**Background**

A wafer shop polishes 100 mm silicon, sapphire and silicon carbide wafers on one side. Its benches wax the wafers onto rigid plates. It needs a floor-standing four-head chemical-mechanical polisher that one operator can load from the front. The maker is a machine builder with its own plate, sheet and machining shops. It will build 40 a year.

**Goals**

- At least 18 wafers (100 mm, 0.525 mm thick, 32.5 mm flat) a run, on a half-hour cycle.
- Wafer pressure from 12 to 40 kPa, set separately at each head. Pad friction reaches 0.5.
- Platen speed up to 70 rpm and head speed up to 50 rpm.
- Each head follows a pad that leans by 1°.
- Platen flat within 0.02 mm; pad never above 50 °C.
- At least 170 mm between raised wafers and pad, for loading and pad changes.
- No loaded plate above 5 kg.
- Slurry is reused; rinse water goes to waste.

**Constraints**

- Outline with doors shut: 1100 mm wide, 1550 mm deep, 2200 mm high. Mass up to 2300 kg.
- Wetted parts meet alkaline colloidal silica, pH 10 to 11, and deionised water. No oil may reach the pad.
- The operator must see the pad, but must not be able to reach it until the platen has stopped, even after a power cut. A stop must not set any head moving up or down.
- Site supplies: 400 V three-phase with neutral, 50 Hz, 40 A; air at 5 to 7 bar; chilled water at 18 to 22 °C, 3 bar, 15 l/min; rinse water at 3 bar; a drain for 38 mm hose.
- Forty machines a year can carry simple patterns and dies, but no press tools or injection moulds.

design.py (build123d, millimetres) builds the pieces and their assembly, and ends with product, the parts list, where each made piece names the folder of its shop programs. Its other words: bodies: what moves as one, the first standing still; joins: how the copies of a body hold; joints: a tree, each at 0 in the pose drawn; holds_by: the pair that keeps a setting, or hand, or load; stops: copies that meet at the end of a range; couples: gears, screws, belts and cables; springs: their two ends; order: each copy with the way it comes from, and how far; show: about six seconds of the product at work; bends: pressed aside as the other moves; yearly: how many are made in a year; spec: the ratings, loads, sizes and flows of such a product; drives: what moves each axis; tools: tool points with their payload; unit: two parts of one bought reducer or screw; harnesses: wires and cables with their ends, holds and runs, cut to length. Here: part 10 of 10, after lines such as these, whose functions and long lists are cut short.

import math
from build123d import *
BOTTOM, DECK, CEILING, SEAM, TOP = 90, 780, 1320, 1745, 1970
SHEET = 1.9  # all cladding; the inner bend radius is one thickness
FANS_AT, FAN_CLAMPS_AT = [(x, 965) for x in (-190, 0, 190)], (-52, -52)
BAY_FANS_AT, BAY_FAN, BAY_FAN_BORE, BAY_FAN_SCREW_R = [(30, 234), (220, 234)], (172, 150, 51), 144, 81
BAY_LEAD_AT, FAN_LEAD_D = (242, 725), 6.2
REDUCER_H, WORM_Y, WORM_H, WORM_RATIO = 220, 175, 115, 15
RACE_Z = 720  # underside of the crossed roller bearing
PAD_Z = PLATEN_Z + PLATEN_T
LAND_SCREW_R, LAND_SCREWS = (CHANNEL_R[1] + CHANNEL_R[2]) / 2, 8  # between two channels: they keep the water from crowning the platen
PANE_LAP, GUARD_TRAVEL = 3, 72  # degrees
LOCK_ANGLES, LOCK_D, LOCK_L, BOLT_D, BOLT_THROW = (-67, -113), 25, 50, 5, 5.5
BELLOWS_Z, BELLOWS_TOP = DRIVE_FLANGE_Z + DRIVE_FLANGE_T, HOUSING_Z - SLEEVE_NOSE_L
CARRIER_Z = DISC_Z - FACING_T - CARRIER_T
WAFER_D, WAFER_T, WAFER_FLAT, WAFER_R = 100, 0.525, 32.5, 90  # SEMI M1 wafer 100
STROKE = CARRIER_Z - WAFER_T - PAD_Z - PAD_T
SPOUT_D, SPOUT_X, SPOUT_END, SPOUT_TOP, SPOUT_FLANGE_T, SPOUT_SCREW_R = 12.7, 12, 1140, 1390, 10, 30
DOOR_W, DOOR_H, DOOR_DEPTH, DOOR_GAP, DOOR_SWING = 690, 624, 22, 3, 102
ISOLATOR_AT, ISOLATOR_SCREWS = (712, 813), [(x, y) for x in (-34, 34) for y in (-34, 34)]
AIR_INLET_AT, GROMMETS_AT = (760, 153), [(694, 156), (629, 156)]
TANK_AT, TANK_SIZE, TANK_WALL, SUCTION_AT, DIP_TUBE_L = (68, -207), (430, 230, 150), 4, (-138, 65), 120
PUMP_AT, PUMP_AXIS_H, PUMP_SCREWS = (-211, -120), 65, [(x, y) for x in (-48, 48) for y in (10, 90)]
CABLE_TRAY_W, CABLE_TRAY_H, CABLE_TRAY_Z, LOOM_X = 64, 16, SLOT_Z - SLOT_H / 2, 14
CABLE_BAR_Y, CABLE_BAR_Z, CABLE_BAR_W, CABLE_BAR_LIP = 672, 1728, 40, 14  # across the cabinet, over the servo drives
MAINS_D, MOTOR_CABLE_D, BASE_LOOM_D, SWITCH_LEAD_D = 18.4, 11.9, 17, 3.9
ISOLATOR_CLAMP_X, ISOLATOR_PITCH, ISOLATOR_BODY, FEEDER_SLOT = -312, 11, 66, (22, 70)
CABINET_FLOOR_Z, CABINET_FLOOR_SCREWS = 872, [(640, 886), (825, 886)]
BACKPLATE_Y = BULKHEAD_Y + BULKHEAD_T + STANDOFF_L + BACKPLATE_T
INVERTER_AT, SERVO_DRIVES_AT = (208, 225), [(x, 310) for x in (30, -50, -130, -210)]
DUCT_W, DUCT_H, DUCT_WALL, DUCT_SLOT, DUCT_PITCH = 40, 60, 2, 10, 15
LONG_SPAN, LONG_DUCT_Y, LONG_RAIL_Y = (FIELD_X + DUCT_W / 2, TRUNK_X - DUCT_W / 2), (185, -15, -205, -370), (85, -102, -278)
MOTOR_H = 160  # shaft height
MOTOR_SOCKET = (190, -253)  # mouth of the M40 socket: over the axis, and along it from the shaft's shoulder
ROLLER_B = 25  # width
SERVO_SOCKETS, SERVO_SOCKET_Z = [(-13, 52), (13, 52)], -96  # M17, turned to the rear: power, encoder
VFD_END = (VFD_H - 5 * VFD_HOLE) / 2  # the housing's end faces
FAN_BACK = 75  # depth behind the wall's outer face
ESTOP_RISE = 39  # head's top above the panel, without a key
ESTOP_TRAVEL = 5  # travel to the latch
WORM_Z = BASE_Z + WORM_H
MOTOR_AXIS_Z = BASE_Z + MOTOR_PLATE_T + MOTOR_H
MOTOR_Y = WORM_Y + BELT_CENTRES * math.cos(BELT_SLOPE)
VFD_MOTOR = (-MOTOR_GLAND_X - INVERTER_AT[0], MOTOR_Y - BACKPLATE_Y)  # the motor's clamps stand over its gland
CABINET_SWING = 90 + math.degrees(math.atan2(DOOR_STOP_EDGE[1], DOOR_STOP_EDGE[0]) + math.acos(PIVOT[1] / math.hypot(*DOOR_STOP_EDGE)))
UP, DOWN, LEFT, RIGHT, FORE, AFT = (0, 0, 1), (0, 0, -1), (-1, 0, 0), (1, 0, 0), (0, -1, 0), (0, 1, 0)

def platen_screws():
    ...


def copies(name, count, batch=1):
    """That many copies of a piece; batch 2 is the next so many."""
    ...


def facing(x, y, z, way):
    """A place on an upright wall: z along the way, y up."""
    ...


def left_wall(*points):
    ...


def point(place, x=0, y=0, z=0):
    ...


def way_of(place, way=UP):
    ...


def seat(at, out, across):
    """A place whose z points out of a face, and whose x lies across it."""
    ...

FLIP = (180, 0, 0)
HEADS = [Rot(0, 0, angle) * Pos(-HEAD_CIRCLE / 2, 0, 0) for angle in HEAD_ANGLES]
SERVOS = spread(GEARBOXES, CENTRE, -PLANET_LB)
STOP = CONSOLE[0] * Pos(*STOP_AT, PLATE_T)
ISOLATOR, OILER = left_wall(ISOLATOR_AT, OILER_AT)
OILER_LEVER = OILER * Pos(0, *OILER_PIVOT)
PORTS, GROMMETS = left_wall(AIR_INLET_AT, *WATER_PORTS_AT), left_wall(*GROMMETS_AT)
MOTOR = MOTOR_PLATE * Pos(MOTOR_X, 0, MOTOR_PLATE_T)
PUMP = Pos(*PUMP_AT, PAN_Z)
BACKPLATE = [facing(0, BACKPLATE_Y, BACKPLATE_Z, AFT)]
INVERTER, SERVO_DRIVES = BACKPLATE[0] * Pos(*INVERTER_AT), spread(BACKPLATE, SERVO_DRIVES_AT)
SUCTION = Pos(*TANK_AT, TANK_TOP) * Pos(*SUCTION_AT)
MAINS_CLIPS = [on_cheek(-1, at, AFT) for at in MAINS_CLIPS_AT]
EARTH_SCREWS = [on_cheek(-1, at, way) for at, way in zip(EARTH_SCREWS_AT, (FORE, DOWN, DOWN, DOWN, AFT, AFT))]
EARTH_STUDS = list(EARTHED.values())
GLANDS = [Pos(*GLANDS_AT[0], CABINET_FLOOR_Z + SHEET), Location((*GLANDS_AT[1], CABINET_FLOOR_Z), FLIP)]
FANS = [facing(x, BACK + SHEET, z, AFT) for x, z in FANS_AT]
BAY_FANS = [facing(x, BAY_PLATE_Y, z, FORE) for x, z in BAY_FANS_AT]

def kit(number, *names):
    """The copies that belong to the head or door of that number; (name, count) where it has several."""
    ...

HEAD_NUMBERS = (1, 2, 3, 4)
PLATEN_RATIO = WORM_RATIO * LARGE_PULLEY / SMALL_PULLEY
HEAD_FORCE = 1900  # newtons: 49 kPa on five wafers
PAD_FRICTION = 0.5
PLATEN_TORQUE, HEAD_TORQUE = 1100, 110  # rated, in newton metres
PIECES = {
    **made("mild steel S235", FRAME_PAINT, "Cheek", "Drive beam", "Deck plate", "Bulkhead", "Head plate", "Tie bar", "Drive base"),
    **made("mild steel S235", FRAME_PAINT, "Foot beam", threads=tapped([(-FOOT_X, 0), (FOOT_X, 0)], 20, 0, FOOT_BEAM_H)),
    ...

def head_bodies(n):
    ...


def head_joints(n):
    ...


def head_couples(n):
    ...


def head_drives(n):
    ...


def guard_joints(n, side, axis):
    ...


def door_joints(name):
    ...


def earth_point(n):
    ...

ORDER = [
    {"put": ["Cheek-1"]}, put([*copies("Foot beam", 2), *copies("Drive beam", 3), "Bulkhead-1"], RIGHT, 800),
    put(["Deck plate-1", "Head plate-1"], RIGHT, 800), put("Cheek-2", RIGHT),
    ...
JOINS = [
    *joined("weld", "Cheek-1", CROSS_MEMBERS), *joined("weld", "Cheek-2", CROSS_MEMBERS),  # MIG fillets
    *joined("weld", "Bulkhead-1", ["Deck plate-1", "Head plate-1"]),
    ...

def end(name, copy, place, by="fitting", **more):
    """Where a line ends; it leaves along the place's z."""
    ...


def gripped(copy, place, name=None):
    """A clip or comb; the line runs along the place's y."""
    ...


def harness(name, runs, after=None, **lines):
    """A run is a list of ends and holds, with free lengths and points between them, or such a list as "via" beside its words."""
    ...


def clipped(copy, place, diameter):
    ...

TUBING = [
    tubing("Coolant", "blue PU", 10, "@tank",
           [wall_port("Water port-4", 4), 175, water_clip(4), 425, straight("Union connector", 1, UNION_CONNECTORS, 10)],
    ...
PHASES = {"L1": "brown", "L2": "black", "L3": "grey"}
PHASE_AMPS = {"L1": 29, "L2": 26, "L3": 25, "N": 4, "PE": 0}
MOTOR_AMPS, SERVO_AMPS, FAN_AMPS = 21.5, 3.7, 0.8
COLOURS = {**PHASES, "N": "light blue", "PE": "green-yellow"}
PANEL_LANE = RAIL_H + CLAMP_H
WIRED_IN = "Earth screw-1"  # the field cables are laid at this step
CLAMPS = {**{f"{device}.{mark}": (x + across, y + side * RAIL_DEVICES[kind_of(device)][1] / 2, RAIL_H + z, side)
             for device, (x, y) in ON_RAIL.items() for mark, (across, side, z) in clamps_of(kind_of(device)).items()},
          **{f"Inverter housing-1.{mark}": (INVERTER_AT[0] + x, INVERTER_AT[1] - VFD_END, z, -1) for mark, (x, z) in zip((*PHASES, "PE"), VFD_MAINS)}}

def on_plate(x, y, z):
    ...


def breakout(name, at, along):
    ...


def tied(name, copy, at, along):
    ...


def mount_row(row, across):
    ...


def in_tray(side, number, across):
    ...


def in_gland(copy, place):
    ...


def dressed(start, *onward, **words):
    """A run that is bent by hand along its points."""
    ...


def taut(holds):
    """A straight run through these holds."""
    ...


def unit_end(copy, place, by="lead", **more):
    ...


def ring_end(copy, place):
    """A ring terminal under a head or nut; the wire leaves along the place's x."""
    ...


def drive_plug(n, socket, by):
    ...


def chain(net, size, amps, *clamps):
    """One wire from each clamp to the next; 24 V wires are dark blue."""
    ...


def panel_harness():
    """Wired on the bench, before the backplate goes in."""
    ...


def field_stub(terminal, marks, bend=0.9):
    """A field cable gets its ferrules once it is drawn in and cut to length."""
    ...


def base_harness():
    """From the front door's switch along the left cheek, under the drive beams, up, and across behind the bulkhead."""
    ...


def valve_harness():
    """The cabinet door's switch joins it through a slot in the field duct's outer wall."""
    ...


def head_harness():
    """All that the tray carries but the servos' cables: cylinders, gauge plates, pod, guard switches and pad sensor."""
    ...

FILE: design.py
def servo_harness():
    ties = [in_tray(-1, k, across) for k, across in ((3, 15.6), (4, 15.6), (5, 22.1), (6, 22.1))]
    fork = breakout("Over the drives", (-LOOM_X, BACKPLATE_Y + 25, ties[-1][2]["at"][2]), AFT)
    runs, cables = [taut([*ties, fork])], []
    power = ("motor", "pluggable 5.08 4", "M17 4", "4x0.75 screened orange PUR cable", 6.9,
             [("U", "brown", 4.2), ("V", "black", 4.2), ("W", "grey", 4.2), ("PE", "green-yellow", 0)])
    encoder = ("encoder", "Micro-Fit 2x3", "M17 6", "6x0.25 screened green twisted pair cable", 6.1,
               [("5V", "red", 0.2), ("0V", "black", 0.2), ("data+", "green", 0.01), ("data-", "yellow", 0.01), ("clock+", "white", 0.01), ("clock-", "brown", 0.01)])
    for n, (x, _), to_motor, to_fork in zip(HEAD_NUMBERS, SERVO_DRIVES_AT, (290, 275, 225, 320), (140, 160, 215, 290)):
        bar = tied(f"Bar tie {n}", "Cable bar-1", (-x, CABLE_BAR_Y, CABLE_BAR_Z + 6.5), AFT)
        runs.append({"via": [bar, to_fork, fork], "cover": "ties"})
        for at, loop, (socket, plug, round_plug, kind, across, cores) in zip(SERVO_SOCKETS, (190, 165), (power, encoder)):
            motor = end(f"Servo {n} {socket}", f"Servo housing-{n}", SERVOS[n - 1] * Location((*at, SERVO_SOCKET_Z), FLIP), round_plug, keyed="label")
            drive = drive_plug(n, socket, plug)
            runs += [[motor, to_motor, ties[0 if n < 3 else 2]], [drive, loop, bar]]
            cables.append({"kind": kind, "d": across, "from": drive[0], "to": motor[0],
                           "cores": [[net if net == "PE" else f"Servo {n} {net}", str(pin), str(pin), colour, amps] for pin, (net, colour, amps) in enumerate(cores, 1)]})
    return harness("Servos", runs, WIRED_IN, cables=cables)


def isolator_clamp(k, side):
    """From the rear: L1, L2, L3, N, PE."""
    return seat((ISOLATOR_CLAMP_X, ISOLATOR_AT[0] + (2 - k) * ISOLATOR_PITCH, ISOLATOR_AT[1] + side * ISOLATOR_BODY / 2), (0, 0, side), RIGHT)


def mains_harness():
    supply = end("Supply", "Mains grommet-1", left_wall(GROMMETS_AT[0])[0] * Rot(*FLIP), "open")
    isolator = unit_end("Isolator switch-1", isolator_clamp(2, -1), "ferrule", pins={net: point(isolator_clamp(k, -1)) for k, net in enumerate(COLOURS)})
    lower, upper = (clipped(f"Mains clip-{k}", place, MAINS_D) for k, place in enumerate(MAINS_CLIPS, 1))
    return harness("Mains lead", [[supply, 320, lower, 205, upper, 163, isolator]], "@tank", cables=[{
        "kind": "5x10 mains cable", "d": MAINS_D, "from": supply[0], "to": isolator[0], "cores": [[net, net, net, colour, PHASE_AMPS[net]] for net, colour in COLOURS.items()]}])


def feeder_harness():
    """Five single wires from the isolator, side by side over the cabinet's floor."""
    runs, wires, level = [], [], CABINET_FLOOR_Z + 21
    for k, (net, device) in enumerate(zip(COLOURS, [*["Main breaker-1"] * 3, "Neutral block-1", "Earth block-1"])):
        start = end(f"Isolator {net}", "Isolator switch-1", isolator_clamp(k, 1), "ferrule")
        finish = end(f"Incomer {net}", device, BACKPLATE[0] * facing(*CLAMPS[f"{device}.{net}"][:3], FORE), "ferrule")
        (x0, y0, _), (x1, y1, _) = start[2]["at"], finish[2]["at"]
        runs.append(dressed(start, [x0, y0, level], [x1, y0, level], [x1, y1, level], finish))
        wires += chain(f"{net} switched" if net in PHASES else net, 10, PHASE_AMPS[net], f"{start[0]}.1", f"{finish[0]}.1")
    return harness("Feeder", runs, WIRED_IN, wires=wires)


def motor_harness():
    inverter = unit_end("Inverter housing-1", INVERTER * facing(VFD_MOTOR[0], -VFD_END, VFD_MOTOR[1], FORE), "ferrule", row=list(LEFT), pitch=15)
    motor = unit_end("Motor housing-1", MOTOR * facing(MOTOR_SOCKET[1], 0, MOTOR_H + MOTOR_SOCKET[0], LEFT), "M40 4")
    gland = in_gland("Motor gland-1", GLANDS[0])
    cores = [*[(f"Motor {winding}", colour, MOTOR_AMPS) for winding, colour in zip("UVW", PHASES.values())], ("PE", COLOURS["PE"], 0)]
    return harness("Motor", [[inverter, 468, gland, 185, motor]], WIRED_IN, cables=[{
        "kind": "4x4 screened orange cable", "d": MOTOR_CABLE_D, "from": inverter[0], "to": motor[0],
        "cores": [[net, str(pin), str(pin), colour, amps] for pin, (net, colour, amps) in enumerate(cores, 1)]}])


def fan_harness():
    """Out of the lowest duct's open end and on from fan to fan; then under the cabinet's floor and down the left cheek to the drive bay's fans."""
    slot, row, way = field_stub("Fan terminal-1", ("L", "N", "PE"))
    fans = [unit_end(f"Filter fan-{k}", fan * Location((*FAN_CLAMPS_AT, -FAN_BACK), FLIP), "spring", row=list(RIGHT), pitch=5) for k, fan in enumerate(FANS, 1)]
    bay_fans = [unit_end(f"Bay fan-{k}", fan * Pos(-79, 15, BAY_FAN[2]), "spring", row=list(UP), pitch=5) for k, fan in enumerate(BAY_FANS, 1)]
    ties, under, drop, bay = (mount_row(name, FAN_LEAD_D) for name in ("fans", "underfloor", "drop", "bay"))
    grommet = gripped("Fan lead grommet-1", Location((*BAY_LEAD_AT, CABINET_FLOOR_Z + SHEET / 2), (90, 0, 0)))
    runs = [[way[0], 235, *way[1:], on_plate(slot + DUCT_W / 2, row, PANEL_LANE), on_plate(LONG_SPAN[1], row, PANEL_LANE), ties[0], 160, fans[0]],
            *[[a, 155, tie, 165, b] for a, tie, b in zip(fans, ties[1:], fans[1:])],
            [fans[2], 105, grommet, 120, *taut(under), 130, *taut(drop), 170, *taut(bay[:2]), 165, bay_fans[0]], [bay_fans[0], 170, bay[2], 170, bay_fans[1]]]
    cores = [("L3 branch 6", "L", "brown", FAN_AMPS), ("N", "N", "light blue", FAN_AMPS), ("PE", "PE", "green-yellow", 0)]
    stops = [way[0], *fans, *bay_fans]
    return harness("Fans", runs, WIRED_IN, cables=[{"kind": "3x1 cable", "d": FAN_LEAD_D, "from": a[0], "to": b[0], "cores": [[net, pin, pin, *rest] for net, pin, *rest in cores]}
                                                   for a, b in zip(stops, stops[1:])])


def earth_lead(name, n, length, after):
    """From a screw of its own in the cheek to a panel's stud."""
    screw, weld_stud = f"Earth screw-{n + 1}", f"Earth stud-{n}"
    return harness(name, [[ring_end(screw, EARTH_SCREWS[n]), length, ring_end(weld_stud, EARTH_STUDS[n - 1] * Pos(0, 0, 1))]], after,
                   wires=[["PE", f"{screw}.1", f"{weld_stud}.1", "6 mm2 green-yellow flex"]])


WIRING = [
    panel_harness(), mains_harness(), feeder_harness(), motor_harness(), servo_harness(), head_harness(), valve_harness(), base_harness(), fan_harness(),
    earth_lead("Door earth", 1, 245, "Cabinet lock body-1"), earth_lead("Side earth", 2, 140, WIRED_IN),
    earth_lead("Rear earth", 3, 140, "Rear screw-1"), earth_lead("Hood earth", 4, 140, "Hood screw-1"),
    earth_lead("Fan panel earth", 5, 300, "Fan panel screw-1"),  # it has more slack than the fans' leads
]


def every_head(joint, value):
    return {f"{joint} {n}": value for n in HEAD_NUMBERS}


# Forces
#   Down: cylinder, thrust bearing, spindle, swivel, disc, carrier, wafers, platen, tray, rotating seat, crossed roller bearing, fixed seat, prop rods and drive base
#   Back: drive beams, cheeks, head plate, spindle housing, pillars and cylinder plate. Basin, apron and cladding carry none of it
#   A head weighs 260 N, and 0.3 to 3.3 bar bring it to 0.4 to 1.9 kN. The pad's drag then asks up to 970 N m of the platen
#   Platen and heads turn clockwise seen from above, the way in which the rotary union's drag tightens its thread
#   Screws in the platen, its drive and the heads are set in medium thread locker
# Supplies
#   400 V three-phase with neutral, 40 A: 5 x 10 mm2 through the rear grommet to the isolator, a C40 breaker, two contactors in series and the distribution block
#   Behind the contactors: C32 for the inverter, and a C10 at 230 V for each servo drive. Ahead of them: a C10 for the 24 V supply and one for the fans
#   24 V 10 A, in four protected branches: controller, touch panel and safety relay; the drives' logic; outputs; sensors
#   Air at 5 to 7 bar: inlet plug, service unit, manifold, then for each cylinder a regulator, a 5/3 valve and, on the rod side, a pilot check valve
#   The 5/3 valves and, by the release valve, the check valves are piloted at line pressure, so that a head lands and works at the lightest load
#   Cooling water: port 4, rotary union, centre tube, the tray's channel, the platen shaft's bore, slurry cooler, flow monitor, port 3
#   Rinse water: port 1, rinse valve, spout 1; 1.4 l/min at 3 bar, which falls through the drain diverter to the waste spigot
#   Slurry, 10 l at up to 6 l/min: tank, pump, cooler, waste valve, spout 2, basin, drain diverter, filter bag, tank; a spent charge is pumped out at port 2
#   Polishing heat, 7.9 kW at most: the cooled slurry takes 310 W/K and the platen 56, so with 15 l/min of water at 18 C the pad settles at 41 C
#   Leaks and overflow: floor pan, leak sensor, waste spigot
#   Oil: hand pump, a meter on each gear case, gears, the drain in each case floor, catch bottle. The ball splines are greased
# Loads and inputs
#   Platen motor, 11 kW 21.5 A: inverter, 4 x 4 mm2 screened, through the cabinet floor
#   Head servos, 4 x 0.75 kW: a drive each, 4 x 0.75 mm2 screened and an encoder cable, through the bulkhead
#   Air valves, 4 x 3 W, release valve, 2 W, rinse and waste valves, 2 x 8 W, and drain diverter, 10 W: digital module
#   Slurry pump, 80 W: its own driver, fed by the safety relay, with the speed from an analogue output
#   Guard locks, 2 x 5 W: safety timer; their contacts and the leak sensor are digital inputs
#   Regulators and readouts, four each, and the pad's temperature: analogue modules
#   Start, stop and head buttons, two reed switches on each cylinder, tank level, coolant flow and air pressure: digital inputs; touch panel: 24 V and a network cable
#   Emergency stop, two guard switches and two door switches: in series on both channels of the safety relay
#   The relay drops both contactors and the supply of the valves and the pump; the controller also drops it at a batch's end. The yellow button resets it
#   No head moves then: the 5/3 valves centre, shut off the air and vent the load, and the check valves hold each head where it is
#   The platen coasts to rest within 8 s. The panes stay bolted until the timer has run 15 s, and nothing starts before both bolts are home
#   Earth: frame, drives, motors and fans from the earth block; cabinet door, left panel, rear panel, fan panel and hood each by a lead from the frame
#   Cabinet heat, about 575 W: three filter fans of 19 W blow 165 m3/h in at the foot, and it leaves by the hood's slots
#   Drive bay heat, 2.1 kW at full load: two fans of 30 W blow 400 m3/h in under the drive base, and it leaves 16 K warmer by the motor cover's upper slots
product = {
    "name": "Four-head wafer CMP polisher",
    "yearly": 40,
    "pieces": PIECES,
    "bodies": {
        "frame": ["Cheek-1"],
        "platen": kit(1, "Platen", "Polishing pad", "Cap spacer", "Platen cap", "Platen cap screw", ("Platen screw", len(platen_screws())), "Cooling tray", "Platen skirt",
                      "Inner tray O-ring", "Outer tray O-ring", ("Tray screw", 6), "Rotating seat", ("Water plug", 2), ("Port O-ring", 2), "Platen bearing inner",
                      "Inner clamp ring", ("Inner clamp screw", 8), "Platen shaft", "Shaft O-ring", ("Shaft screw", 6), "Shaft key", "Centre tube",
                      ("Shaft dowel", 2), ("Tray dowel", 2), ("Bonded washer", LAND_SCREWS), "Reducer output", "Union rotor"),
        "worm": ["Reducer worm-1", "Reducer pulley-1", "Pulley set screw-1"],
        "motor rotor": ["Motor shaft-1", "Motor pulley-1", "Pulley set screw-2"],
        **{name: members for n in HEAD_NUMBERS for name, members in head_bodies(n).items()},
        "right guard": ["Right pane-1", *kit(1, "Pane pull", "Pane magnet")],
        "left guard": ["Left pane-1", *kit(2, "Pane pull", "Pane magnet")],
        "right bolt": ["Guard bolt-1"],
        "left bolt": ["Guard bolt-2"],
        "front door": kit(1, "Door", "Latch body", "Door magnet"),
        "cabinet door": ["Cabinet door-1", "Cabinet lock body-1", "Cabinet gasket-1", "Door magnet-2", *earth_point(1)],
        "front latch": ["Latch cam-1"],
        "cabinet latch": ["Cabinet lock cam-1"],
        "pump rotor": ["Slurry pump rotor-1"],
        "isolator knob": ["Isolator knob-1"],
        "oil lever": ["Oil pump lever-1", "Oil pump grip-1"],
        "stop button": ["Emergency stop head-1"],
    },
    "joins": JOINS,
    "joints": [
        {"name": "platen", "type": "hinge", "on": "frame", "moves": "platen", "at": [0, 0, RACE_Z + ROLLER_B / 2], "axis": UP},
        {"name": "worm", "type": "hinge", "on": "frame", "moves": "worm", "at": [0, WORM_Y, WORM_Z], "axis": RIGHT},
        {"name": "motor", "type": "hinge", "on": "frame", "moves": "motor rotor", "at": [0, MOTOR_Y, MOTOR_AXIS_Z], "axis": RIGHT},
        *[joint for n in HEAD_NUMBERS for joint in head_joints(n)],
        *guard_joints(1, "right", UP), *guard_joints(2, "left", DOWN),
        *door_joints("front"), *door_joints("cabinet"),
        {"name": "slurry pump", "type": "hinge", "on": "frame", "moves": "pump rotor", "at": point(PUMP, z=PUMP_AXIS_H), "axis": AFT},
        {"name": "isolator", "type": "hinge", "on": "frame", "moves": "isolator knob", "at": point(ISOLATOR), "axis": LEFT, "range": [0, 90],
         "holds_by": ["Isolator switch-1", "Isolator knob-1"]},
        {"name": "oil lever", "type": "hinge", "on": "frame", "moves": "oil lever", "at": point(OILER_LEVER), "axis": FORE, "range": [0, 40],
         "holds_by": ["Oil pump head-1", "Oil pump lever-1"]},  # it keeps no setting: the pump's own spring brings it back up
        {"name": "emergency stop", "type": "slide", "on": "frame", "moves": "stop button", "at": point(STOP, z=ESTOP_RISE), "axis": way_of(STOP, DOWN),
         "range": [0, ESTOP_TRAVEL], "holds_by": ["Emergency stop body-1", "Emergency stop head-1"]},
    ],
    "stops": [
        *[{"joint": f"lift {n}", "at": STROKE, "between": [f"Wafer-{5 * n}", "Polishing pad-1"]} for n in HEAD_NUMBERS],
        *[{"joint": f"{side.lower()} guard", "at": at, "between": [f"{side} pane-1", f"Pane buffer-{buffer}"]}
          for side, first in (("Right", 1), ("Left", 3)) for buffer, at in enumerate((0, GUARD_TRAVEL), first)],
        *[{"joint": "front door", "at": at, "between": ["Door-1", meets]} for at, meets in ((0, "Door keeper-1"), (DOOR_SWING, "Door seal-1"))],
        {"joint": "cabinet door", "at": 0, "between": ["Cabinet gasket-1", "Door collar-1"]},
        {"joint": "cabinet door", "at": CABINET_SWING, "between": ["Cabinet door-1", "Door stop-1"]},
    ],
    "couples": [
        {"follows": "worm", "drive": "platen", "ratio": WORM_RATIO, "between": ["Reducer worm-1", "Reducer output-1"], "unit": True},
        *[{"follows": "motor", "drive": "worm", "between": ["Motor pulley-1", "Reducer pulley-1"], "belt": belt} for belt in copies("Belt", 3)],
        *[couple for n in HEAD_NUMBERS for couple in head_couples(n)],
    ],
    "bends": [kit(n, "Swivel V-ring", "Drive flange") for n in HEAD_NUMBERS],
    "springs": [{"copy": f"Bellows-{n}", "from": [f"spindle {n}", point(HEADS[n - 1], z=BELLOWS_Z)], "to": [f"sleeve {n}", point(HEADS[n - 1], z=BELLOWS_TOP)]}
                for n in HEAD_NUMBERS],  # covers that stretch with the stroke, and do no work as springs
    "drives": [
        {"joint": "platen", "by": ["Motor housing-1", "Motor shaft-1"], "rated": PLATEN_TORQUE, "peak": 1650, "speed": round(1460 * 6 / PLATEN_RATIO), "brake": False},
        *[drive for n in HEAD_NUMBERS for drive in head_drives(n)],
        {"joint": "slurry pump", "by": ["Slurry pump case-1", "Slurry pump rotor-1"], "rated": 0.9, "peak": 2, "speed": 3600, "brake": False},
        *[{"joint": f"{side} bolt", "by": kit(n, "Guard lock", "Guard bolt"), "rated": 4, "peak": 8, "speed": 100, "brake": False} for n, side in ((1, "right"), (2, "left"))],
    ],
    "tools": [{"on": f"Pressure disc-{n}", "at": point(HEADS[n - 1], z=CARRIER_Z), "payload_kg": 4.3} for n in HEAD_NUMBERS]  # a loaded carrier
    + [{"on": "Platen-1", "at": [0, 0, PAD_Z], "payload_kg": 780}],  # no mass, but the thrust of four heads at 1.9 kN
    "order": ORDER,
    "harnesses": TUBING + WIRING,
    "show": [
        {"move": {"left bolt": BOLT_THROW, "right bolt": BOLT_THROW}, "seconds": 0.2},
        {"move": {"left guard": GUARD_TRAVEL, "right guard": GUARD_TRAVEL}, "seconds": 0.8},
        {"move": {"left guard": 0, "right guard": 0}, "seconds": 0.8},
        {"move": {"left bolt": 0, "right bolt": 0}, "seconds": 0.2},
        {"move": every_head("lift", STROKE), "seconds": 1.2},
        {"move": {"platen": -720, "slurry pump": 1800, **every_head("spin", -720)}, "seconds": 3, "steady": True},
        {"move": every_head("lift", 0), "seconds": 1.2},
    ],
    "spec": {
        "size": [980, 1395, TOP],
        "grams": 2000000,
        "wafer": WAFER_D, "rpm": round(1460 / PLATEN_RATIO), "volts": 400, "watts": 15000, "bar": 6, "range_c": [18, 45],
        "meets": ["alkaline colloidal silica slurry", "deionised water"],
        "wetted": ["Polishing pad-1", "Platen-1", "Cooling tray-1", "Basin bowl-1", "Basin floor-1", "Basin weir-1", "Basin band-1", "Drain spigot-1",
                   *copies("Spout", 2), *copies("Carrier", 4), *copies("Pressure disc", 4)],
        "mates": [["Wafer-1", "wafer 100"]],
        "loads": [{"on": "Platen-1", "newtons": 4 * HEAD_FORCE, "way": DOWN}, {"on": "Head plate-1", "newtons": 4 * HEAD_FORCE, "way": UP},
                  {"on": "Pressure disc-1", "newtons": HEAD_FORCE, "way": UP}, {"on": "Pressure disc-1", "newtons": PAD_FRICTION * HEAD_FORCE, "way": RIGHT},
                  {"joint": "platen", "newton_metres": PLATEN_TORQUE}, {"joint": "spin 1", "newton_metres": HEAD_TORQUE},
                  {"in": "Cooling tray-1", "bar": 3}, {"in": "Air manifold-1", "bar": 7}],
        "flows": [{"of": "water", "bar": 3, "in": point(PORTS[4], z=15), "out": point(PORTS[3], z=15)},
                  {"of": "water", "bar": 3, "in": point(PORTS[1], z=15), "out": [-SPOUT_X, 0, SPOUT_END + 5]},
                  {"of": "slurry", "bar": 1, "in": point(SUCTION, z=-DIP_TUBE_L + 10), "out": [SPOUT_X, 0, SPOUT_END + 5]}],
    },
}
